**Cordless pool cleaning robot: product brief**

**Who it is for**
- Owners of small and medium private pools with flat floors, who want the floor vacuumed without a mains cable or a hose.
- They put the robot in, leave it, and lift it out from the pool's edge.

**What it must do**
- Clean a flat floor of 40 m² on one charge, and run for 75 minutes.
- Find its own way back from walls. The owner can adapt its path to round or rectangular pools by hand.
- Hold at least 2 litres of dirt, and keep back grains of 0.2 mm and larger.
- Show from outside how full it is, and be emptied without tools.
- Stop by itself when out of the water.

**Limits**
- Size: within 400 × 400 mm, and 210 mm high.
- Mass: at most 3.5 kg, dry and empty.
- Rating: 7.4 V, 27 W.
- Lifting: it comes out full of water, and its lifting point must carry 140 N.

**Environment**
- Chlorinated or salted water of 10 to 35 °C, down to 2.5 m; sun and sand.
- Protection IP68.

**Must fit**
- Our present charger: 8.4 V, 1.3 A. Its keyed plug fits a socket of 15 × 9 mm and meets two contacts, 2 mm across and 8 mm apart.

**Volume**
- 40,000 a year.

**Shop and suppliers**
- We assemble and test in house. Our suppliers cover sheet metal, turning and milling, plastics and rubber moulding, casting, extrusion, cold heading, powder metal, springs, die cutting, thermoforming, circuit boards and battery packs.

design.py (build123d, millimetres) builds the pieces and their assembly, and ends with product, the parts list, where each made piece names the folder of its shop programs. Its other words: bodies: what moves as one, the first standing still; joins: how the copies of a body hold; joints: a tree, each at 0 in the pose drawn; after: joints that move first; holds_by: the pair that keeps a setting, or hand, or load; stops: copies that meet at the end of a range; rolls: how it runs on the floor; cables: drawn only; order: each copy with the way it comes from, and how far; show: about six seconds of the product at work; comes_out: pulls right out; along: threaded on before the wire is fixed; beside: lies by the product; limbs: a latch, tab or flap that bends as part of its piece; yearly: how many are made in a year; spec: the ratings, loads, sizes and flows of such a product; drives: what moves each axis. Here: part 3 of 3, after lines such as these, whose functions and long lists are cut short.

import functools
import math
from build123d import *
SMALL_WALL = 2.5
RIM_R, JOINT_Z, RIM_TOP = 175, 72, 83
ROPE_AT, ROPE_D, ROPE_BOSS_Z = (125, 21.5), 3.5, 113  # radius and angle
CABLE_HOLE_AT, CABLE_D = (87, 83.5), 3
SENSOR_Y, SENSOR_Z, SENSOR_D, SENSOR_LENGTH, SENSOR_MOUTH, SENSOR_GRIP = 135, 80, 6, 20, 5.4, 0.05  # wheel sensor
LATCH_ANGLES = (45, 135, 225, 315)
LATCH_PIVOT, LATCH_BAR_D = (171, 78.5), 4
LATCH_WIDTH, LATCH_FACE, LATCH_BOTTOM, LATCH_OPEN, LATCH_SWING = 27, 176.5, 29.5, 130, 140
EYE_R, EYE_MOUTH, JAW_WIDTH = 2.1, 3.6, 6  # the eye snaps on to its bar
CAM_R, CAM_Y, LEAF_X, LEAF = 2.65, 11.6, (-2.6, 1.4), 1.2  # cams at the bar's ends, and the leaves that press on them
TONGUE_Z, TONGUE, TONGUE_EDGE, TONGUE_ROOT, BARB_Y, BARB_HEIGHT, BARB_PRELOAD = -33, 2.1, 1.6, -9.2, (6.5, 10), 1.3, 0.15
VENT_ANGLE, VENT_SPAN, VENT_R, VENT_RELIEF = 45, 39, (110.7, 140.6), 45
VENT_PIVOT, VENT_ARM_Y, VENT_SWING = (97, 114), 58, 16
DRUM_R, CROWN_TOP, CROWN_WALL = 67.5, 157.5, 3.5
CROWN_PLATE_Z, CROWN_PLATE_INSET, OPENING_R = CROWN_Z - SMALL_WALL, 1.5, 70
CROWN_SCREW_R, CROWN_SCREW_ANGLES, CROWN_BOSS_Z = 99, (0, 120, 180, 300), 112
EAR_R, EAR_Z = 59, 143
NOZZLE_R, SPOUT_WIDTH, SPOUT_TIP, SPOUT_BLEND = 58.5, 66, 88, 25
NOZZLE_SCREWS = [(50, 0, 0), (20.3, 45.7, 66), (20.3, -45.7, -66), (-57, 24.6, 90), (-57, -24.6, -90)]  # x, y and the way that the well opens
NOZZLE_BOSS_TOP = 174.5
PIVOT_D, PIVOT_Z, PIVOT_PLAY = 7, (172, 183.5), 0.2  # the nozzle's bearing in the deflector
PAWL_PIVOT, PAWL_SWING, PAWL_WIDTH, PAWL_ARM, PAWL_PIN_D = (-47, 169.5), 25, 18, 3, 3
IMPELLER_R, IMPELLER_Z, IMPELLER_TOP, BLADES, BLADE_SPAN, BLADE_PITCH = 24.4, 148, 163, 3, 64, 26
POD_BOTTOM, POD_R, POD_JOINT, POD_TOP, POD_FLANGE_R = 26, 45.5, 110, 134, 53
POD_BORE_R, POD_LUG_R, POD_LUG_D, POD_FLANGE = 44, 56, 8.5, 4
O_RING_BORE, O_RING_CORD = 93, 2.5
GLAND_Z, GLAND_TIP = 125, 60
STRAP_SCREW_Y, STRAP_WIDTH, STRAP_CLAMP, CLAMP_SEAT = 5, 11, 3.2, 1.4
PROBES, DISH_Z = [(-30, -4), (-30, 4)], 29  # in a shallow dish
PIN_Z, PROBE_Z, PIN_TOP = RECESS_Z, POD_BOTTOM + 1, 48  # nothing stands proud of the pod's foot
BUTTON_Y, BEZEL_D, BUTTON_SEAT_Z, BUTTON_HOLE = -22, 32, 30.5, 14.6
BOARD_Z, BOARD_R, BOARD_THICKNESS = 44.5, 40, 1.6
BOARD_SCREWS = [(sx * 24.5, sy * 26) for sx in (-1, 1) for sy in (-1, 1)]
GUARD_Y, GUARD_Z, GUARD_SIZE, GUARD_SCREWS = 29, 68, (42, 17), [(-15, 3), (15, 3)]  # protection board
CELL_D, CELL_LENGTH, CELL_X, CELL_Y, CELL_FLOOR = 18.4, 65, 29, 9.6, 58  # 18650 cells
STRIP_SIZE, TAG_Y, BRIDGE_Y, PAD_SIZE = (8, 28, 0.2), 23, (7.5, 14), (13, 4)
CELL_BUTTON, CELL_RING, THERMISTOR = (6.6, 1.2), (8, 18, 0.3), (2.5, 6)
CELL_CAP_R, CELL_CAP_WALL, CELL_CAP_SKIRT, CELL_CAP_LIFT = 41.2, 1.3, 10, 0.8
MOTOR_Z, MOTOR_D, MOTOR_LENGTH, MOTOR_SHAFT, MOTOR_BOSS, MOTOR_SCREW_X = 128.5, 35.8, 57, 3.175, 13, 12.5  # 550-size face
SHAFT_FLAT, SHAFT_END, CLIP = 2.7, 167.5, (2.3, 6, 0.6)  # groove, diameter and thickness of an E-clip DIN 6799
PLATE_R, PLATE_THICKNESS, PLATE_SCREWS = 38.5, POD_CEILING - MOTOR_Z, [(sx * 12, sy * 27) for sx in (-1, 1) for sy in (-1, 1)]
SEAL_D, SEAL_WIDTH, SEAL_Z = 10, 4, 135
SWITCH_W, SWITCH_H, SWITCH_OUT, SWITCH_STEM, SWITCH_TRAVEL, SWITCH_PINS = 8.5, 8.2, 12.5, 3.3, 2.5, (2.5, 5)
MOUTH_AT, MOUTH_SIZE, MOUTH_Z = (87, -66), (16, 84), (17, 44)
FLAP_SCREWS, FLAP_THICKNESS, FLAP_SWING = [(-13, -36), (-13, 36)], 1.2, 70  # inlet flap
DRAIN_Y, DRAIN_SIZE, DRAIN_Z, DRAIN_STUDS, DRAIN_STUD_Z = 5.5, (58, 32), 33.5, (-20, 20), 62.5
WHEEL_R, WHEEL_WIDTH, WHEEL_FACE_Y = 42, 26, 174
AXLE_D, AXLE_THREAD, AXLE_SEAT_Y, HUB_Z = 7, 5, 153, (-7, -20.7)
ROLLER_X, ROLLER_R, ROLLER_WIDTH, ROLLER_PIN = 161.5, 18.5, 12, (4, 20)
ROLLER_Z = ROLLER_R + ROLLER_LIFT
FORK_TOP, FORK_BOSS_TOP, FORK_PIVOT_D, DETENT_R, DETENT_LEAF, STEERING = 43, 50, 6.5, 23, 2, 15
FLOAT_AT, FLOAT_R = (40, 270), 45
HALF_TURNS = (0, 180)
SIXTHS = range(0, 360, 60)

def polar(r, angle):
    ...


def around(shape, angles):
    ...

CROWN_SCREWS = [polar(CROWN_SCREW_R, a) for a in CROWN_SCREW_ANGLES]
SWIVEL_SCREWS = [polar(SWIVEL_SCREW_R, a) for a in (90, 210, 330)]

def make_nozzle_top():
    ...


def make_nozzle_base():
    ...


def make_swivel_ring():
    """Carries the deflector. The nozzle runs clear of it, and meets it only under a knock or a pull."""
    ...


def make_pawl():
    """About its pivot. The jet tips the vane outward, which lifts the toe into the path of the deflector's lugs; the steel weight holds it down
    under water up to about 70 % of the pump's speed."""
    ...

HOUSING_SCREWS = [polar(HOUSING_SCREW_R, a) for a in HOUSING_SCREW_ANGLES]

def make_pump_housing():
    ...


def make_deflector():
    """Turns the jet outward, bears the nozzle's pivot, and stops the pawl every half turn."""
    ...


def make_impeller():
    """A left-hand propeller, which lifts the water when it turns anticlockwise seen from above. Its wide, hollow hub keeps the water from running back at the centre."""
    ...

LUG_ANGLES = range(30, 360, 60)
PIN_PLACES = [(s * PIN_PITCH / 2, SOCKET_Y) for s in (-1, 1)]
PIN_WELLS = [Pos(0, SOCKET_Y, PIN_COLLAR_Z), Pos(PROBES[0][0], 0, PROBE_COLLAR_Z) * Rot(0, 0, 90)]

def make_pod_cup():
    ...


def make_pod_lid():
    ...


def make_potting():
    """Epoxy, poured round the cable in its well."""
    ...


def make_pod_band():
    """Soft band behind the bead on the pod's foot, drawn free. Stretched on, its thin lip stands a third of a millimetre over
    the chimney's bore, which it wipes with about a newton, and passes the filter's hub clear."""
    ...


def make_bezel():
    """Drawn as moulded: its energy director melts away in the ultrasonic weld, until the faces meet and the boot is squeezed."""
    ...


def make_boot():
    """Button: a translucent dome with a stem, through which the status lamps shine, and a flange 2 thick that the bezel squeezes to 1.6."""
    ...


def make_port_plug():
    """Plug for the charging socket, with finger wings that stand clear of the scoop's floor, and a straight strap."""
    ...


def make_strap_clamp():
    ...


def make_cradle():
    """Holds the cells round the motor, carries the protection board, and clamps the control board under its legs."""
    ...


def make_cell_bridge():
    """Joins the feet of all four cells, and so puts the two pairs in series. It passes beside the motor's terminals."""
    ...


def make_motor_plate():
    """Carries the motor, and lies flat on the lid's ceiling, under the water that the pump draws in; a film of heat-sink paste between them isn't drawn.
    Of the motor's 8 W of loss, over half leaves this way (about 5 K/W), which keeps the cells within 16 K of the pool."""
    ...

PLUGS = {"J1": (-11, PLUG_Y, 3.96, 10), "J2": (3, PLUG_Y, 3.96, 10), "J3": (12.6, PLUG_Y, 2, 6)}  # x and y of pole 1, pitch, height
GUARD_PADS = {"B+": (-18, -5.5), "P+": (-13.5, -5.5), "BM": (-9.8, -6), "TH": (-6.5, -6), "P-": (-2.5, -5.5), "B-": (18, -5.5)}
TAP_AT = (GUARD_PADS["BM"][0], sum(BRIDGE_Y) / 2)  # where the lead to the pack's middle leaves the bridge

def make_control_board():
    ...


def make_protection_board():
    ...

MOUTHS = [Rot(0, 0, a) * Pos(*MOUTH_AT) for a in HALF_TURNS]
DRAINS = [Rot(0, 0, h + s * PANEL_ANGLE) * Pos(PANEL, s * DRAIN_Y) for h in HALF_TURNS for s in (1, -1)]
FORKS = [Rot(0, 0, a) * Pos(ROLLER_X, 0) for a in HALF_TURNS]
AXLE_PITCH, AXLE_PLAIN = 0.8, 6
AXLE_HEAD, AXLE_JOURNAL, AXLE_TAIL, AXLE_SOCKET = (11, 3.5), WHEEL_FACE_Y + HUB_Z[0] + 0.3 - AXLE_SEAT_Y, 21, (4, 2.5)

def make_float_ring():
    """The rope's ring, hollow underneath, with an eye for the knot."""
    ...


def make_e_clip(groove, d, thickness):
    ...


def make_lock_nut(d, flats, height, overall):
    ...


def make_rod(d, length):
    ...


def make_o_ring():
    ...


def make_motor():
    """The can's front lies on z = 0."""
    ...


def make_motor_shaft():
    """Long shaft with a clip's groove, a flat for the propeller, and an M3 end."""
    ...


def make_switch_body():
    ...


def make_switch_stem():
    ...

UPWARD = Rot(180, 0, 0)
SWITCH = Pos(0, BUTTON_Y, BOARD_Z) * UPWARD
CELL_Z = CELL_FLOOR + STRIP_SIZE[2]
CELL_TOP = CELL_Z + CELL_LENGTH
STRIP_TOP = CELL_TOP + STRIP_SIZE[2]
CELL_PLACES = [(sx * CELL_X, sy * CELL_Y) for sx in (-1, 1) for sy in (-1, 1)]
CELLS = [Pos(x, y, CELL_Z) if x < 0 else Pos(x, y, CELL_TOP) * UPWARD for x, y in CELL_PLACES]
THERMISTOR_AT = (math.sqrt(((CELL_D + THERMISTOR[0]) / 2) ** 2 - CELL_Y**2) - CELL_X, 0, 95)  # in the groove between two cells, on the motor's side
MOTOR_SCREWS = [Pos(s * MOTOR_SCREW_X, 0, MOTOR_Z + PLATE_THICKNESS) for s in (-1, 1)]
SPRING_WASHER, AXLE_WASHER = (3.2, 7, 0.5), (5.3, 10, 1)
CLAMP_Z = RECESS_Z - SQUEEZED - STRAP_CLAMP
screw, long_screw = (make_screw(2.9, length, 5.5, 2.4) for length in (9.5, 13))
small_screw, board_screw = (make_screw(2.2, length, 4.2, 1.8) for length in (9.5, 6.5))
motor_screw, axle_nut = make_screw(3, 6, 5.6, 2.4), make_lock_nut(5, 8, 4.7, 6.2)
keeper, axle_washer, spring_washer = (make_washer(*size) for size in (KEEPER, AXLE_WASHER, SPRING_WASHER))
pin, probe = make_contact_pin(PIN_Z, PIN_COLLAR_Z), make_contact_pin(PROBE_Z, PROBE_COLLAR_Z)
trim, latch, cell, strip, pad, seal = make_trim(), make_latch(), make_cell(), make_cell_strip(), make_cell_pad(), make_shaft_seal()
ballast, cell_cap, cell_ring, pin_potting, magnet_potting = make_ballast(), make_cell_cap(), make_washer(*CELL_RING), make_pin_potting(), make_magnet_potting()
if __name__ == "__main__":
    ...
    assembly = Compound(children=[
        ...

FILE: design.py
        *[Pos(x, y, CROWN_BOSS_Z - SMALL_WALL) * UPWARD * screw for x, y in CROWN_SCREWS],  # Crown screw
        Pos() * make_swivel_ring(),  # Swivel ring-1
        *[Pos(x, y, CROWN_TOP - CROWN_WALL) * UPWARD * small_screw for x, y in SWIVEL_SCREWS],  # Swivel screw
        Pos() * make_nozzle_base(),  # Nozzle base-1
        Pos() * make_nozzle_top(),  # Nozzle top-1
        *[Pos(x, y, NOZZLE_BOSS_TOP + SMALL_WALL) * long_screw for x, y, _ in NOZZLE_SCREWS],  # Nozzle screw
        Pos(PAWL_PIVOT[0], 0, PAWL_PIVOT[1]) * make_pawl(),  # Pawl-1
        Pos() * make_pump_housing(),  # Pump housing-1
        Pos() * make_deflector(),  # Deflector-1
        *around(Pos(EAR_R, 0, EAR_Z) * UPWARD * screw, SIXTHS),  # Ear screw
        *[Pos(x, y, EAR_Z + SMALL_WALL) * screw for x, y in HOUSING_SCREWS],  # Housing screw
        Pos(0, 0, IMPELLER_Z - CLIP[2]) * make_e_clip(*CLIP),  # Shaft clip-1
        Pos() * make_impeller(),  # Impeller-1
        Pos(0, 0, IMPELLER_TOP) * make_lock_nut(3, 5.5, 2.4, 4),  # Impeller nut-1
        Pos() * make_pod_lid(),  # Pod lid-1
        Pos() * make_potting(),  # Potting-1
        *[Pos(0, 0, SEAL_Z + k * SEAL_WIDTH) * seal for k in range(2)],  # Shaft seal
        Pos(0, 0, MOTOR_Z) * make_motor(),  # Motor-1
        Pos(0, 0, MOTOR_Z) * make_motor_shaft(),  # Motor shaft-1
        Pos(0, 0, MOTOR_Z) * make_motor_plate(),  # Motor plate-1
        *[m * spring_washer for m in MOTOR_SCREWS],  # Spring washer
        *[m * Pos(0, 0, SPRING_WASHER[2]) * motor_screw for m in MOTOR_SCREWS],  # Motor screw
        *[Pos(x, y, MOTOR_Z) * UPWARD * screw for x, y in PLATE_SCREWS],  # Plate screw
        Pos() * make_pod_cup(),  # Pod cup-1
        Pos(0, 0, POD_JOINT - 0.4 * O_RING_CORD) * make_o_ring(),  # Pod seal-1
        *around(Pos(POD_LUG_R, 0, POD_JOINT - POD_FLANGE) * UPWARD * long_screw, LUG_ANGLES),  # Pod screw
        Pos() * make_pod_band(),  # Pod band-1
        *[Pos(x, y, PIN_Z) * pin for x, y in PIN_PLACES],  # Charging pin
        *[Pos(x, y, PROBE_Z) * probe for x, y in PROBES],  # Water probe
        *[well * pin_potting for well in PIN_WELLS],  # Pin potting
        Pos() * make_port_plug(),  # Port plug-1
        Pos(0, STRAP_SCREW_Y, CLAMP_Z) * make_strap_clamp(),  # Strap clamp-1
        Pos(0, STRAP_SCREW_Y, CLAMP_Z + CLAMP_SEAT) * UPWARD * screw,  # Strap screw-1
        Pos(0, BUTTON_Y) * make_boot(),  # Button boot-1
        Pos(0, BUTTON_Y) * make_bezel(),  # Bezel-1
        Pos(0, 0, BOARD_Z) * make_control_board(),  # Control board-1
        SWITCH * make_switch_body(),  # Switch-1
        SWITCH * make_switch_stem(),  # Switch stem-1
        Pos() * make_cradle(),  # Cradle-1
        *[Pos(x, y, BOARD_Z + BOARD_THICKNESS + 2) * long_screw for x, y in BOARD_SCREWS],  # Cradle screw
        *[c * cell for c in CELLS],  # Cell
        *[c * Pos(0, 0, CELL_LENGTH - CELL_BUTTON[1]) * cell_ring for c in CELLS],  # Cell ring
        Pos(*THERMISTOR_AT) * make_rod(*THERMISTOR),  # Thermistor-1
        Pos(0, 0, CELL_FLOOR) * make_cell_bridge(),  # Cell bridge-1
        *[Pos(s * CELL_X, 0, CELL_TOP) * strip for s in (-1, 1)],  # Cell strip
        *around(Pos(0, 0, STRIP_TOP) * cell_cap, HALF_TURNS[::-1]),  # Cell cap
        *[Pos(x, y, STRIP_TOP + CELL_CAP_LIFT + CELL_CAP_WALL) * pad for x, y in CELL_PLACES],  # Cell pad
        Pos(0, GUARD_Y, GUARD_Z) * make_protection_board(),  # Protection board-1
        *[Pos(x, GUARD_Y + y, GUARD_Z + BOARD_THICKNESS) * board_screw for x, y in GUARD_SCREWS],  # Board screw
        Pos(*FLOAT_AT) * make_float_ring(),  # Float ring-1
    ])


def copies(name, count):
    return [f"{name}-{k + 1}" for k in range(count)]


def pair(name, k):
    return copies(name, 2 * k)[-2:]


def made(name, material, finish, **more):
    return {name: {"folder": name.lower().replace(" ", "_"), "material": material, "finish": finish, **more}}


def stainless(standard, *names):
    return {name: {"bought": standard, "material": "stainless steel 316", "finish": "stainless steel"} for name in names}


def put(names, way=None, travel=30, **more):
    return {"put": [names] if isinstance(names, str) else names, **({"from": list(way), "travel": travel} if way else {}), **more}


def hinge(name, on, at, axis, **more):
    return {"name": name, "type": "hinge", "on": on, "moves": name, "at": list(at), "axis": list(axis), **more}


def tangent(angle):
    return (*polar(1, angle - 90), 0)


def limb(name, of, place, box, root, bend, about=(0, -1, 0)):
    """What lies in the box bends at the root; all in its piece's coordinates."""
    at = (place * Pos(*root)).position
    return {"name": name, "of": of, "box": box, "at": list(at), "axis": list((place * Pos(*root) * Pos(*about)).position - at), "range": [0, bend]}


def guard_pad(name, z=GUARD_Z + BOARD_THICKNESS):
    return GUARD_PADS[name][0], GUARD_Y + GUARD_PADS[name][1], z


def plug(ref, pole):
    x, y, pitch, height = PLUGS[ref]
    return x + pole * pitch, y, BOARD_Z + BOARD_THICKNESS + height


def lead(colour, d, *points):
    return {"d": d, "finish": f"{colour} plastic", "through": [["top", list(at), list(way)] for at, way in points]}


WHITE, BLUE, GREY, BLACK = "#f4f4f4 plastic", "#14b4e4 plastic", "#b9bdc2 plastic", "black plastic"
UP, DOWN = (0, 0, 1), (0, 0, -1)
MOTOR = "brushed DC motor 550, 7.4 V 27 W, 3600 rpm, long flatted shaft"  # a stock can, ordered with a slow winding and this shaft
PUSH_SWITCH = "PCB latching push switch 8.5 x 8.5, self-locking"

LATCHES = [f"latch {k + 1}" for k in range(4)]
HOOK_BEND, LEAF_BEND, DETENT_BEND = 4.3, 3.9, 3.2
LATCH_PLACES = [Rot(0, 0, a) * Pos(LATCH_PIVOT[0], 0, LATCH_PIVOT[1]) for a in LATCH_ANGLES]
LATCH_SPRINGS = [{f"hook {k}": HOOK_BEND, f"leaf {k}a": LEAF_BEND, f"leaf {k}b": LEAF_BEND} for k in range(1, 5)]
EPOXY = {"bought": "two-part epoxy potting compound", "material": "epoxy", "finish": BLACK}
SIDES = [("right wheel", -1), ("left wheel", 1)]
TERMINAL_Z = MOTOR_Z - MOTOR_LENGTH - 6
ROPE_EYE = (FLOAT_AT[0], FLOAT_AT[1] + 13.5 - FLOAT_R)

product = {
    "name": "Cordless jet-driven pool floor robot",
    "yearly": 40000,
    "pieces": {
        **made("Shell", "ABS", WHITE), **made("Hood lip", "TPE", "white rubber"), **made("Trim", "ABS", BLUE), **made("Latch", "acetal (POM)", BLUE),
        **made("Vent flap", "ABS", WHITE), **made("Vent box", "ABS", WHITE), **made("Vent foam", "foam", "white foam"),
        **made("Crown", "PC", "clear"), **made("Crown plate", "ABS", WHITE), **made("Nozzle top", "PC", "clear"), **made("Nozzle base", "PC", "clear"),
        **made("Swivel ring", "ABS", WHITE), **made("Pawl", "stainless steel 316", "stainless steel"),
        **made("Pump housing", "ABS", BLUE), **made("Deflector", "ABS", BLUE), **made("Impeller", "PP-GF30", BLUE),
        **made("Pod lid", "PC-ABS V0", BLUE), **made("Pod cup", "PC-ABS V0", GREY), **made("Pod band", "TPE", "grey rubber"),
        **made("Bezel", "PC-ABS V0", WHITE), **made("Button boot", "silicone", "white rubber"),
        **made("Port plug", "silicone", "white rubber"), **made("Strap clamp", "ABS", GREY),
        **made("Charging pin", "brass C260", "gold"), **made("Water probe", "stainless steel 316", "gold"),
        **made("Motor plate", "aluminium 5052-H32", "aluminium"), **made("Cradle", "PC-ABS V0", BLACK), **made("Cell cap", "PC-ABS V0", BLACK),
        **made("Cell strip", "steel DC01", "nickel"), **made("Cell bridge", "steel DC01", "nickel"),  # from strip that is sold nickel-plated
        **made("Cell pad", "foam", "black foam"),
        **made("Control board", "FR4", "green"), **made("Protection board", "FR4", "green"),
        **made("Tray", "PC", "clear"), **made("Filter frame", "PP-GF30", WHITE), **made("Filter mesh", "fabric", "white fabric"), **made("Drain screen", "fabric", "white fabric"),
        **made("Inlet flap", "silicone", "white rubber"), **made("Flap bar", "ABS", WHITE), **made("Ballast", "stainless steel 304", "stainless steel"),
        **made("Floor strip", "TPE", "#d8d8d8 rubber"), **made("Drain flap", "silicone", "#d4d2d2 rubber"),
        **made("Wheel disc", "ABS", WHITE), **made("Tyre", "TPE", BLUE), **made("Wheel cap", "acetal (POM)", WHITE),
        **made("Axle", "stainless steel 316", "stainless steel", threads=[{"male": True, "d": AXLE_THREAD, "pitch": AXLE_PITCH, "from": [0, 0, -AXLE_TAIL], "to": [0, 0, -AXLE_PLAIN]}]),
        **made("Roller", "acetal (POM)", BLUE), **made("Fork", "acetal (POM)", WHITE), **made("Roller pin", "stainless steel 316", "stainless steel"), **made("Float ring", "PP", BLUE),
        **stainless("TAPPING 2.9x9.5", "Keeper screw", "Strip screw", "Ballast screw", "Vent screw", "Crown screw", "Ear screw", "Housing screw", "Plate screw", "Strap screw"),
        **stainless("TAPPING 2.9x13", "Nozzle screw", "Pod screw", "Cradle screw", "Flap screw"),
        **stainless("TAPPING 2.2x9.5", "Swivel screw"), **stainless("TAPPING 2.2x6.5", "Board screw"), **stainless("ISO7045 M3x6", "Motor screw"), **stainless("DIN137 M3", "Spring washer"),
        **stainless("large washer ISO7093 M3, 9 x 0.8, stainless", "Keeper washer", "Strip washer", "Ballast washer"), **stainless("ISO7089 M5", "Axle washer"),
        **stainless("ISO7040 M5", "Axle nut"), **stainless("ISO10511 M3", "Impeller nut"), **stainless("DIN6799 2.3", "Shaft clip"),
        "Wheel magnet": {"bought": "MAGNET 10x5"},
        "Potting": {**EPOXY, "grams": 0.8}, "Pin potting": {**EPOXY, "grams": 0.4}, "Magnet potting": {**EPOXY, "grams": 0.1},
        "Pod seal": {"bought": "ORING 93x2.5", "material": "rubber EPDM", "finish": "black rubber"},
        "Shaft seal": {"bought": "rotary shaft seal 3.175 x 10 x 4, sprung lip, FKM", "material": "rubber FKM", "finish": "black rubber", "grams": 0.5},
        "Cell": {"bought": "CELL 18650", "finish": "green plastic", "grams": 46},  # ordered with 3.0 Ah
        "Cell ring": {"bought": "self-adhesive fish-paper insulating ring 18 x 8 x 0.3", "material": "card", "finish": "green paper", "grams": 0.07},
        "Thermistor": {"bought": "NTC thermistor 10k, epoxy bead 2.5 x 6, with leads", "material": "epoxy", "finish": BLACK, "grams": 0.1},
        "Motor": {"bought": MOTOR, "material": "steel", "finish": "zinc steel", "grams": 250,
                  "threads": [{"male": False, "d": 3, "pitch": 0.5, "from": [s * MOTOR_SCREW_X, 0, 0], "to": [s * MOTOR_SCREW_X, 0, -3.5]} for s in (-1, 1)]},
        "Motor shaft": {"bought": MOTOR, "material": "stainless steel 316", "finish": "stainless steel", "grams": 4,
                        "threads": [{"male": True, "d": 3, "pitch": 0.5, "from": [0, 0, IMPELLER_TOP - MOTOR_Z], "to": [0, 0, SHAFT_END - MOTOR_Z]}]},
        "Switch": {"bought": PUSH_SWITCH, "material": "pa66", "finish": BLACK, "grams": 0.97},
        "Switch stem": {"bought": PUSH_SWITCH, "material": "pom", "finish": WHITE, "grams": 0.13},
        "Wheel sensor": {"bought": "potted reed sensor 6 x 20, IP68, with lead", "material": "ABS", "finish": BLACK, "grams": 2},
    },
    "bodies": {
        "tray": ["Tray-1"],
        "top": ["Shell-1", *copies("Hood lip", 2), *copies("Trim", 4), "Wheel sensor-1", *copies("Keeper washer", 2), *copies("Keeper screw", 2), "Crown-1", "Crown plate-1", *copies("Crown screw", 4), "Swivel ring-1",
                *copies("Swivel screw", 3), "Pump housing-1", "Deflector-1", *copies("Ear screw", 6), *copies("Housing screw", 3), "Pod lid-1", "Potting-1", *copies("Shaft seal", 2), "Motor-1",
                "Motor plate-1", *copies("Spring washer", 2), *copies("Motor screw", 2), *copies("Plate screw", 4), "Pod cup-1", "Pod seal-1", *copies("Pod screw", 6), "Pod band-1", *copies("Charging pin", 2),
                *copies("Water probe", 2), *copies("Pin potting", 2), "Port plug-1", "Strap clamp-1", "Strap screw-1", "Button boot-1", "Bezel-1", "Control board-1", "Switch-1", "Cradle-1",
                *copies("Cradle screw", 4), *copies("Cell", 4), "Cell bridge-1", *copies("Cell strip", 2), *copies("Cell pad", 4), "Protection board-1", *copies("Board screw", 2),
                *copies("Cell ring", 4), *copies("Cell cap", 2), "Thermistor-1"],
        "impeller": ["Motor shaft-1", "Shaft clip-1", "Impeller-1", "Impeller nut-1"],
        "nozzle": ["Nozzle base-1", "Nozzle top-1", *copies("Nozzle screw", 5), "Keeper washer-5", "Keeper screw-5"],
        "pawl": ["Pawl-1"],
        "vent": ["Vent flap-1", "Vent box-1", "Vent foam-1", *copies("Vent screw", 2)],
        "button": ["Switch stem-1"],
        **{name: [f"Latch-{k}"] for k, name in enumerate(LATCHES, 1)},
        **{name: [f"Wheel disc-{k}", f"Tyre-{k}", f"Wheel cap-{k}", *pair("Wheel magnet", k), *pair("Magnet potting", k)] for k, (name, _) in enumerate(SIDES, 1)},
        "steering": ["Fork-1", "Roller pin-1", "Keeper washer-3", "Keeper screw-3"],
        "front roller": ["Roller-1"],
        "rear roller": ["Roller-2"],
    },
    "joins": [
        *[[name, "Shell-1", "snap"] for name in copies("Trim", 4)],
        *[[name, "Tray-1", "snap"] for name in copies("Drain flap", 4)],
        *[[name, f"Pin potting-{k}", "glue"] for k, pin in enumerate(("Charging pin", "Water probe"), 1) for name in (*copies(pin, 2), "Pod cup-1")],
        ["Potting-1", "Pod lid-1", "glue"], *[[name, "Tray-1", "glue"] for name in copies("Drain screen", 4)],
        ["Pod band-1", "Pod cup-1", "press"],  # stretched on
        *[[name, "Control board-1", "solder"] for name in (*copies("Charging pin", 2), *copies("Water probe", 2), "Switch-1")],
        *[[name, "Pod lid-1", "press"] for name in copies("Shaft seal", 2)],
        *[join for k in range(4) for join in ([f"Cell pad-{k + 1}", f"Cell cap-{1 + k // 2}", "glue"], [f"Cell ring-{k + 1}", f"Cell-{k + 1}", "glue"])],  # self-adhesive
        *[["Thermistor-1", name, "glue"] for name in copies("Cell", 2)],
        *[[link, f"Cell-{k + 1}", "weld"] for k in range(4) for link in ("Cell bridge-1", f"Cell strip-{1 + k // 2}")],  # spot-welded
        *[join for k in (1, 2) for join in ([f"Tyre-{k}", f"Wheel disc-{k}", "overmould"], [f"Wheel cap-{k}", f"Wheel disc-{k}", "snap"], [f"Roller pin-{k}", f"Fork-{k}", "press"])],
        *[[f"{name}-{k + 1}", f"Wheel disc-{1 + k // 2}", "glue"] for k in range(4) for name in ("Wheel magnet", "Magnet potting")],
        ["Filter frame-1", "Filter mesh-1", "overmould"], ["Filter frame-1", "Tray-1", "rests"],  # the shell's ribs and the pod's gussets keep it down
        ["Deflector-1", "Swivel ring-1", "glue"],  # solvent cement in the sockets
        ["Bezel-1", "Pod cup-1", "weld"],  # ultrasonic
        ["Wheel sensor-1", "Shell-1", "snap"], ["Vent foam-1", "Vent box-1", "glue"],
        *[[name, "Shell-1", "glue"] for name in copies("Hood lip", 2)],
    ],
    "joints": [
        {"name": "top", "type": "slide", "on": "tray", "moves": "top", "at": [0, 0, JOINT_Z], "axis": UP, "range": [0, 70], "comes_out": True, "holds_by": "hand", "after": {name: LATCH_OPEN for name in LATCHES}},  # lifted off freely
        hinge("impeller", "top", (0, 0, MOTOR_Z), UP),
        hinge("nozzle", "top", (0, 0, PIVOT_Z[0]), UP, holds_by="load"),  # the swirl turns it, and the raised pawl stops it at a lug every half turn
        hinge("pawl", "nozzle", (PAWL_PIVOT[0], 0, PAWL_PIVOT[1]), tangent(0), range=[0, PAWL_SWING], holds_by="load"),
        hinge("vent", "top", (*polar(VENT_PIVOT[0], VENT_ANGLE), VENT_PIVOT[1]), tangent(VENT_ANGLE), range=[0, VENT_SWING], holds_by="load"),
        {"name": "button", "type": "slide", "on": "top", "moves": "button", "at": [0, BUTTON_Y, BOARD_Z - SWITCH_OUT], "axis": UP, "range": [0, SWITCH_TRAVEL], "holds_by": ["Switch stem-1", "Switch-1"]},  # the boot's dome goes with it
        *[hinge(name, "top", (*polar(LATCH_PIVOT[0], a), LATCH_PIVOT[1]), tangent(a), range=[0, LATCH_SWING], holds_by=[f"Latch-{k}", "Shell-1"], after=springs)
          for k, (name, a, springs) in enumerate(zip(LATCHES, LATCH_ANGLES, LATCH_SPRINGS), 1)],
        *[hinge(name, "tray", (0, side * (AXLE_SEAT_Y + 7), WHEEL_R), (0, 1, 0)) for name, side in SIDES],
        hinge("steering", "tray", (ROLLER_X, 0, FORK_TOP), UP, range=[-STEERING, STEERING], holds_by=["Fork-1", "Tray-1"], after={"detent": DETENT_BEND}),
        hinge("front roller", "steering", (ROLLER_X, 0, ROLLER_Z), (0, 1, 0)),
        hinge("rear roller", "tray", (-ROLLER_X, 0, ROLLER_Z), (0, 1, 0)),
    ],
    "stops": [
        *[{"joint": "pawl", "at": at, "between": ["Pawl-1", "Nozzle base-1"]} for at in (0, PAWL_SWING)],
        *[{"joint": "steering", "at": s * STEERING, "between": ["Fork-1", "Tray-1"]} for s in (-1, 1)],
        {"joint": "vent", "at": 0, "between": ["Vent flap-1", "Shell-1"]}, {"joint": "vent", "at": VENT_SWING, "between": ["Vent box-1", "Shell-1"]},
        {"joint": "top", "at": 0, "between": ["Shell-1", "Tray-1"]},
        *[{"joint": name, "at": 0, "between": [f"Latch-{k}", "Tray-1"]} for k, name in enumerate(LATCHES, 1)],
    ],
    "limbs": [
        *[limb(f"inlet {k}", f"Inlet flap-{k}", m * Pos(0, 0, MOUTH_Z[1]), [[-8, -46, -1], [12, 46, 2]], (-8, 0, FLAP_THICKNESS), FLAP_SWING) for k, m in enumerate(MOUTHS, 1)],
        *[limb(f"drain {k}", f"Drain flap-{k}", d, [[-1, -30, DRAIN_Z - 1], [3, 30, DRAIN_STUD_Z - 5]], (1.2, 0, DRAIN_STUD_Z - 5), 22) for k, d in enumerate(DRAINS, 1)],
        *[limb(f"hook {k}", f"Latch-{k}", place, [[-4, TONGUE_ROOT + 0.1, TONGUE_Z - TONGUE - 0.5], [TONGUE_EDGE + 0.5, 13, TONGUE_Z + 2]], (-1, TONGUE_ROOT + 0.1, TONGUE_Z - TONGUE / 2), HOOK_BEND, (-1, 0, 0))
          for k, place in enumerate(LATCH_PLACES, 1)],
        *[limb(f"leaf {k}{end}", f"Latch-{k}", place, [[-3, min(ys), -4], [2, max(ys), -EYE_R + 0.1]], (-0.5, ys[0], -EYE_R - LEAF / 2), LEAF_BEND, (-side, 0, 0))
          for k, place in enumerate(LATCH_PLACES, 1) for end, side in (("a", -1), ("b", 1)) for ys in [(side * (JAW_WIDTH / 2 + 0.1), side * 14)]],
        limb("detent", "Fork-1", FORKS[0], [[-DETENT_R - 4, -4, FORK_TOP - DETENT_LEAF - 0.4], [-8, 4, FORK_TOP + 1]], (-8, 0, FORK_TOP - DETENT_LEAF), DETENT_BEND),
    ],
    "rolls": {"along": [1, 0, 0], "wheels": [["right wheel", "Tyre-1"], ["left wheel", "Tyre-2"], ["front roller", "Roller-1"], ["rear roller", "Roller-2"]]},
    "drives": [{"joint": "impeller", "by": ["Motor-1", "Motor shaft-1"], "rated": 0.05, "peak": 0.2, "speed": 21600, "brake": False}],
    "beside": ["Float ring-1"],
    # Rails: the pack (2S2P, 7.4 V, 6.0 Ah, 3.6 A running) feeds the protection board, and that the control board at J1 through a 7 A fuse. The switch or the charger feeds
    # the 5 V regulator (20 mA) for the controller and its two lamps. The motor hangs on J2 and transistor Q1, with a shunt; the wheel's reed sensor on J3; the
    # thermistor, glued between two cells, on J1's first pole. The charging pins (8.4 V, 1.3 A) and the water probes are soldered into the control board. Q2 and Q3
    # keep the pins dead, and pass the charge only while the cells are between 0 and 45 C; they open for a moment every second, to see if the charger is still there.
    # The switch, dry probes, a stall or a hot or empty pack stop the motor.
    # At a wall the pump stops for a second, in which the pawl drops, and then runs at 40 % for 0.8 s: that swirl turns the nozzle past the lug, but can't lift the pawl.
    "cables": [
        *[lead(colour, 2, ((s * CELL_X, TAG_Y, CELL_TOP), DOWN), ((s * 26, TAG_Y + 0.5, CELL_TOP - 18), (-s * 0.3, 0, -1)), (guard_pad(pad), DOWN)) for colour, s, pad in (("red", -1, "B+"), ("black", 1, "B-"))],
        lead("blue", 1, ((*TAP_AT, CELL_Z), (0, 1, 0.4)), ((TAP_AT[0], 19, CELL_Z + 1.5), (0, 1, 0.2)), (guard_pad("BM", GUARD_Z), UP)),
        *[lead(colour, d, (guard_pad(pad, GUARD_Z), DOWN), ((guard_pad(pad)[0], 23, CELL_FLOOR - 2), DOWN), ((x, 12, z), (0, -1, 0)), ((x, -14, z), (0, -1, 0)), *end) for colour, d, pad, x, z, end in (
            ("red", 2, "P+", -7, 51, [((-7, -21, 62), UP), (plug("J1", 1), DOWN)]), ("black", 2, "P-", -3, 51, [((-3, -21, 62), UP), (plug("J1", 2), DOWN)]))],
        lead("white", 1, (THERMISTOR_AT, DOWN), ((-20, 1, 85), (0.2, 0.5, -1)), ((-15, 14, 81), (0.7, 1, -0.3)), (guard_pad("TH"), DOWN)),
        lead("white", 1, (THERMISTOR_AT, DOWN), ((-20, -1, 85), (0.2, -0.5, -1)), ((-15, -14, 81), (0.4, -1, -0.3)), (plug("J1", 0), DOWN)),
        # the leads to motor and sensor run together from the motor's tail and have loops, so that the lid can be laid beside the cup before they are unplugged
        *[lead(colour, 2, ((s * MOTOR_SCREW_X, 0, TERMINAL_Z + 1), (0, -1, 0)), ((3 + s * 5, -16, TERMINAL_Z + 1), (0, -1, 0.4)), ((5 + s * 2, -22, 76), UP), ((5 + s * 2, -22, 102), UP),
               ((5 + s * 2, -29, 109), (0, -1, 0)), ((5 + s * 2, -36, 102), DOWN), (plug("J2", k), DOWN)) for k, (colour, s) in enumerate((("red", -1), ("black", 1)))],
        # outside the pod the sensor's lead has a bight; the sensor unclips from its sheath and passes the crown plate's notch, so the pod comes away with it
        {"d": CABLE_D, "finish": "black rubber", "through": [["top", list(at), list(way)] for at, way in (
            (plug("J3", 0), UP), ((13, -37, 100), UP), ((13, -28, 109), (0, 1, 0)), ((13, -19, 100), DOWN), ((13, -19, 73), DOWN), ((8, -9, 62.5), (-0.3, 1, 0)), ((7, 7, 62.5), (0.2, 1, 0)),
            ((11, 17, 73), UP), ((8, 21, 95), (-0.2, 0.2, 1)), ((0, 32, 115), (0, 0.2, 1)), ((0, 43, GLAND_Z), (0, 1, 0)), ((0, GLAND_TIP, GLAND_Z), (0, 1, 0)), ((10, 72, 125), (0.6, 1, 0)),
            ((*polar(*CABLE_HOLE_AT), CROWN_PLATE_Z - 1), (0, 0.3, -1)), ((-2, 92, 104), (-1, 0, -0.2)), ((-30, 96, 102), (-1, 0.3, 0)), ((-38, 107, 102), (0, 1, 0)), ((-26, 116, 104), (1, 0, 0.1)),
            ((-10, 115, 107), (1, 0.2, 0.2)), ((0, SENSOR_Y - 9, 110), (0, 1, 0)), ((0, SENSOR_Y, SENSOR_Z + SENSOR_LENGTH), DOWN))]},
        # the 3 m retrieval rope of floating polypropylene, knotted under the deck; its coil lies loose by the ring, and is listed with the tray
        {"d": ROPE_D, "finish": "white fabric", "through": [
            ["top", [*polar(*ROPE_AT), ROPE_BOSS_Z - 2], UP], ["top", [*polar(*ROPE_AT), 120], UP], ["top", [115.5, 54, 125], [-0.1, 1, 0]], ["top", [113, 80, 122], [-0.1, 1, -0.2]], ["top", [111, 108, 112], [-0.1, 1, -0.6]],
            ["top", [106, 148, 84], [-0.1, 1, -0.9]], ["tray", [101, 215, 6], [0, 1, -0.3]],
            *[["tray", [FLOAT_AT[0] + x, FLOAT_AT[1] + y, 2 + 0.9 * k], [*polar(1, 90 * k + 90), 0]] for k in range(28) for x, y in [polar(60, 90 * k)]],
            ["tray", [*ROPE_EYE, 2], DOWN]]},
    ],
    "order": [
        {"group": "drive", "steps": [put(["Motor-1", "Motor shaft-1"]), put("Motor plate-1", UP, 60), put(copies("Spring washer", 2), UP), put(copies("Motor screw", 2), UP)]},
        {"group": "lid", "steps": [
            put("Pod lid-1"), put("Potting-1", in_place="poured"), put("Shaft seal-1", UP), put("Shaft seal-2", UP), put("@drive", DOWN, 70), put(copies("Plate screw", 4), DOWN, 75),
            put("Shaft clip-1", (-1, 0, 0), 15), put("Impeller-1", UP), put("Impeller nut-1", UP), put("Pump housing-1", UP), put(copies("Housing screw", 3), UP)]},
        {"group": "board", "steps": [put("Control board-1"), put(["Switch-1", "Switch stem-1"], DOWN)]},
        *[{"group": f"cell {k}", "steps": [put(f"Cell-{k}"), put(f"Cell ring-{k}", UP if x < 0 else DOWN)]} for k, (x, _) in enumerate(CELL_PLACES, 1)],
        {"group": "cells", "steps": [
            put("Cell bridge-1"), *[put(f"@cell {k}", UP) for k in range(1, 5)], put(copies("Cell strip", 2), UP), put("Thermistor-1", (1, 0, 0), 10)]},
        {"group": "pack", "steps": [put("Cradle-1"), put("Protection board-1", UP), put(copies("Board screw", 2), UP), put("@cells", UP, 40)]},
        {"group": "pod", "steps": [
            put("Pod cup-1"), put([*copies("Charging pin", 2), *copies("Water probe", 2)], UP, 90), put(copies("Pin potting", 2), in_place="poured"), put("Button boot-1", DOWN), put("Bezel-1", DOWN),
            put("@board", UP, 90), put("@pack", UP, 90), put(copies("Cradle screw", 4), UP, 100), put(copies("Cell cap", 2), UP), put(copies("Cell pad", 4), UP),
            put("Pod seal-1", UP), put("@lid", UP, 80), put(copies("Pod screw", 6), DOWN), put("Port plug-1", DOWN), put("Strap clamp-1", DOWN), put("Strap screw-1", DOWN), put("Pod band-1", DOWN)]},
        {"group": "hub", "steps": [put("Swivel ring-1"), put("Deflector-1", UP)]},
        {"group": "nozzle", "steps": [
            put("Nozzle base-1"), put("@hub", UP), put("Pawl-1", path=[[0, 0, 3.5], [-5, 0, 0], [0, 0, 30]]), put("Nozzle top-1", UP, 40), put(copies("Nozzle screw", 5), UP), put("Keeper washer-5", DOWN), put("Keeper screw-5", DOWN)]},
        {"group": "vent box", "steps": [put("Vent box-1"), put("Vent foam-1", UP)]},
        {"group": "top", "steps": [
            put("Shell-1"), *[put(f"Hood lip-{k}", (0, side, 0), 15) for k, (_, side) in enumerate(SIDES, 1)], put(copies("Trim", 4), UP), put("Crown-1", DOWN, 95), put("Crown plate-1", DOWN, 55), put(copies("Crown screw", 4), DOWN, 55),
            put("Vent flap-1", UP), put("@vent box", DOWN, 60), put(copies("Vent screw", 2), DOWN, 50), put(copies("Keeper washer", 2), DOWN, 50), put(copies("Keeper screw", 2), DOWN, 60),
            put("@nozzle", UP), put(copies("Swivel screw", 3), DOWN, 100), put("@pod", DOWN, 110), put(copies("Ear screw", 6), DOWN, 90), put("Wheel sensor-1", (0, -1, 0), 15)]},
        *[{"group": f"fork {k}", "steps": [put(f"Fork-{k}"), put(f"Roller-{k}", DOWN), put(f"Roller pin-{k}", (0, side, 0))]} for k, (_, side) in enumerate(SIDES, 1)],
        *[{"group": name, "steps": [put(f"Wheel disc-{k}"), put(f"Tyre-{k}", (0, side, 0)), put(pair("Wheel magnet", k), (0, -side, 0)), put(pair("Magnet potting", k), in_place="poured")]}
          for k, (name, side) in enumerate(SIDES, 1)],
        {"group": "filter", "steps": [put("Filter mesh-1"), put("Filter frame-1", UP)]},
        put("Tray-1"),
        put(copies("Inlet flap", 2), UP, 50), put(copies("Flap bar", 2), UP, 50), put(copies("Flap screw", 4), UP, 50),
        put(copies("Floor strip", 4), DOWN), put(copies("Strip washer", 8), DOWN, 40), put(copies("Strip screw", 8), DOWN, 40),
        *[put(f"{name}-{k}", (*polar(way, place.orientation.Z), 0), 15) for name, way in (("Drain screen", -1), ("Drain flap", 1)) for k, place in enumerate(DRAINS, 1)],
        put("@fork 1", DOWN, 50), put("@fork 2", DOWN, 50), put(["Keeper washer-3", "Keeper washer-4"], UP), put(["Keeper screw-3", "Keeper screw-4"], UP, 40),
        *[step for k, (name, side) in enumerate(SIDES, 1) for step in (
            put(f"Axle washer-{k}", (0, side, 0)), put(f"@{name}", (0, side, 0), 40), put(f"Axle-{k}", (0, side, 0), 50),
            put(f"Axle washer-{k + 2}", (0, -side, 0), 20), put(f"Axle nut-{k}", (0, -side, 0), 20), put(f"Wheel cap-{k}", (0, side, 0)))],
        put(copies("Ballast", 2), UP, 60), put(copies("Ballast washer", 4), UP, 60), put(copies("Ballast screw", 4), UP, 60),
        put("@filter", UP), put("@top", UP, 80),
        *[put(f"Latch-{k}", (*polar(1, a), 0), 15) for k, a in enumerate(LATCH_ANGLES, 1)],  # snapped on
        put("Float ring-1", UP),
    ],
    "show": [
        {"move": {"button": 1.5, "vent": VENT_SWING}, "seconds": 0.5},
        {"move": {"vent": 0, "impeller": 720, "pawl": PAWL_SWING, "inlet 1": FLAP_SWING, "inlet 2": FLAP_SWING}, "seconds": 0.5},
        {"move": {"roll": 260, "impeller": 3600}, "seconds": 1.6, "steady": True},
        {"move": {"pawl": 0, "inlet 1": 0, "inlet 2": 0}, "seconds": 0.3},
        {"move": {"nozzle": 180, "impeller": 4320}, "seconds": 1},
        {"move": {"pawl": PAWL_SWING, "impeller": 4680, "inlet 1": FLAP_SWING, "inlet 2": FLAP_SWING}, "seconds": 0.3},
        {"move": {"roll": 0, "impeller": 7560}, "seconds": 1.6, "steady": True},
        {"move": {"pawl": 0, "inlet 1": 0, "inlet 2": 0, **{name: bend for springs in LATCH_SPRINGS for name, bend in springs.items()}}, "seconds": 0.2},
        {"move": {name: LATCH_OPEN for name in LATCHES}, "seconds": 0.5},
        {"move": {"top": 70, **{name: 0 for springs in LATCH_SPRINGS for name in springs}}, "seconds": 0.8},
    ],
    "spec": {
        "size": [360, None, 190], "grams": 3160, "volts": 7.4, "watts": 27, "ip": 68, "run_hours": 1.25,
        "loads": [{"on": "Shell-1", "newtons": 140, "way": [0, 0, 1], "at": [*polar(*ROPE_AT), ROPE_BOSS_Z]}],  # hauled out with 6.3 litres of water in it (93 N), and half as much again for a jerk
        "flows": [
            {"of": "water", "bar": 0.05, "in": [*MOUTH_AT, MOUTH_Z[0] + 2], "out": [120, 0, 60], "open": {"inlet 1": FLAP_SWING}, "bore": 10},
            {"of": "water", "bar": 0.05, "in": [120, 0, 95], "out": [4 - SPOUT_TIP, 0, 174], "bore": 6},
        ],
    },
}
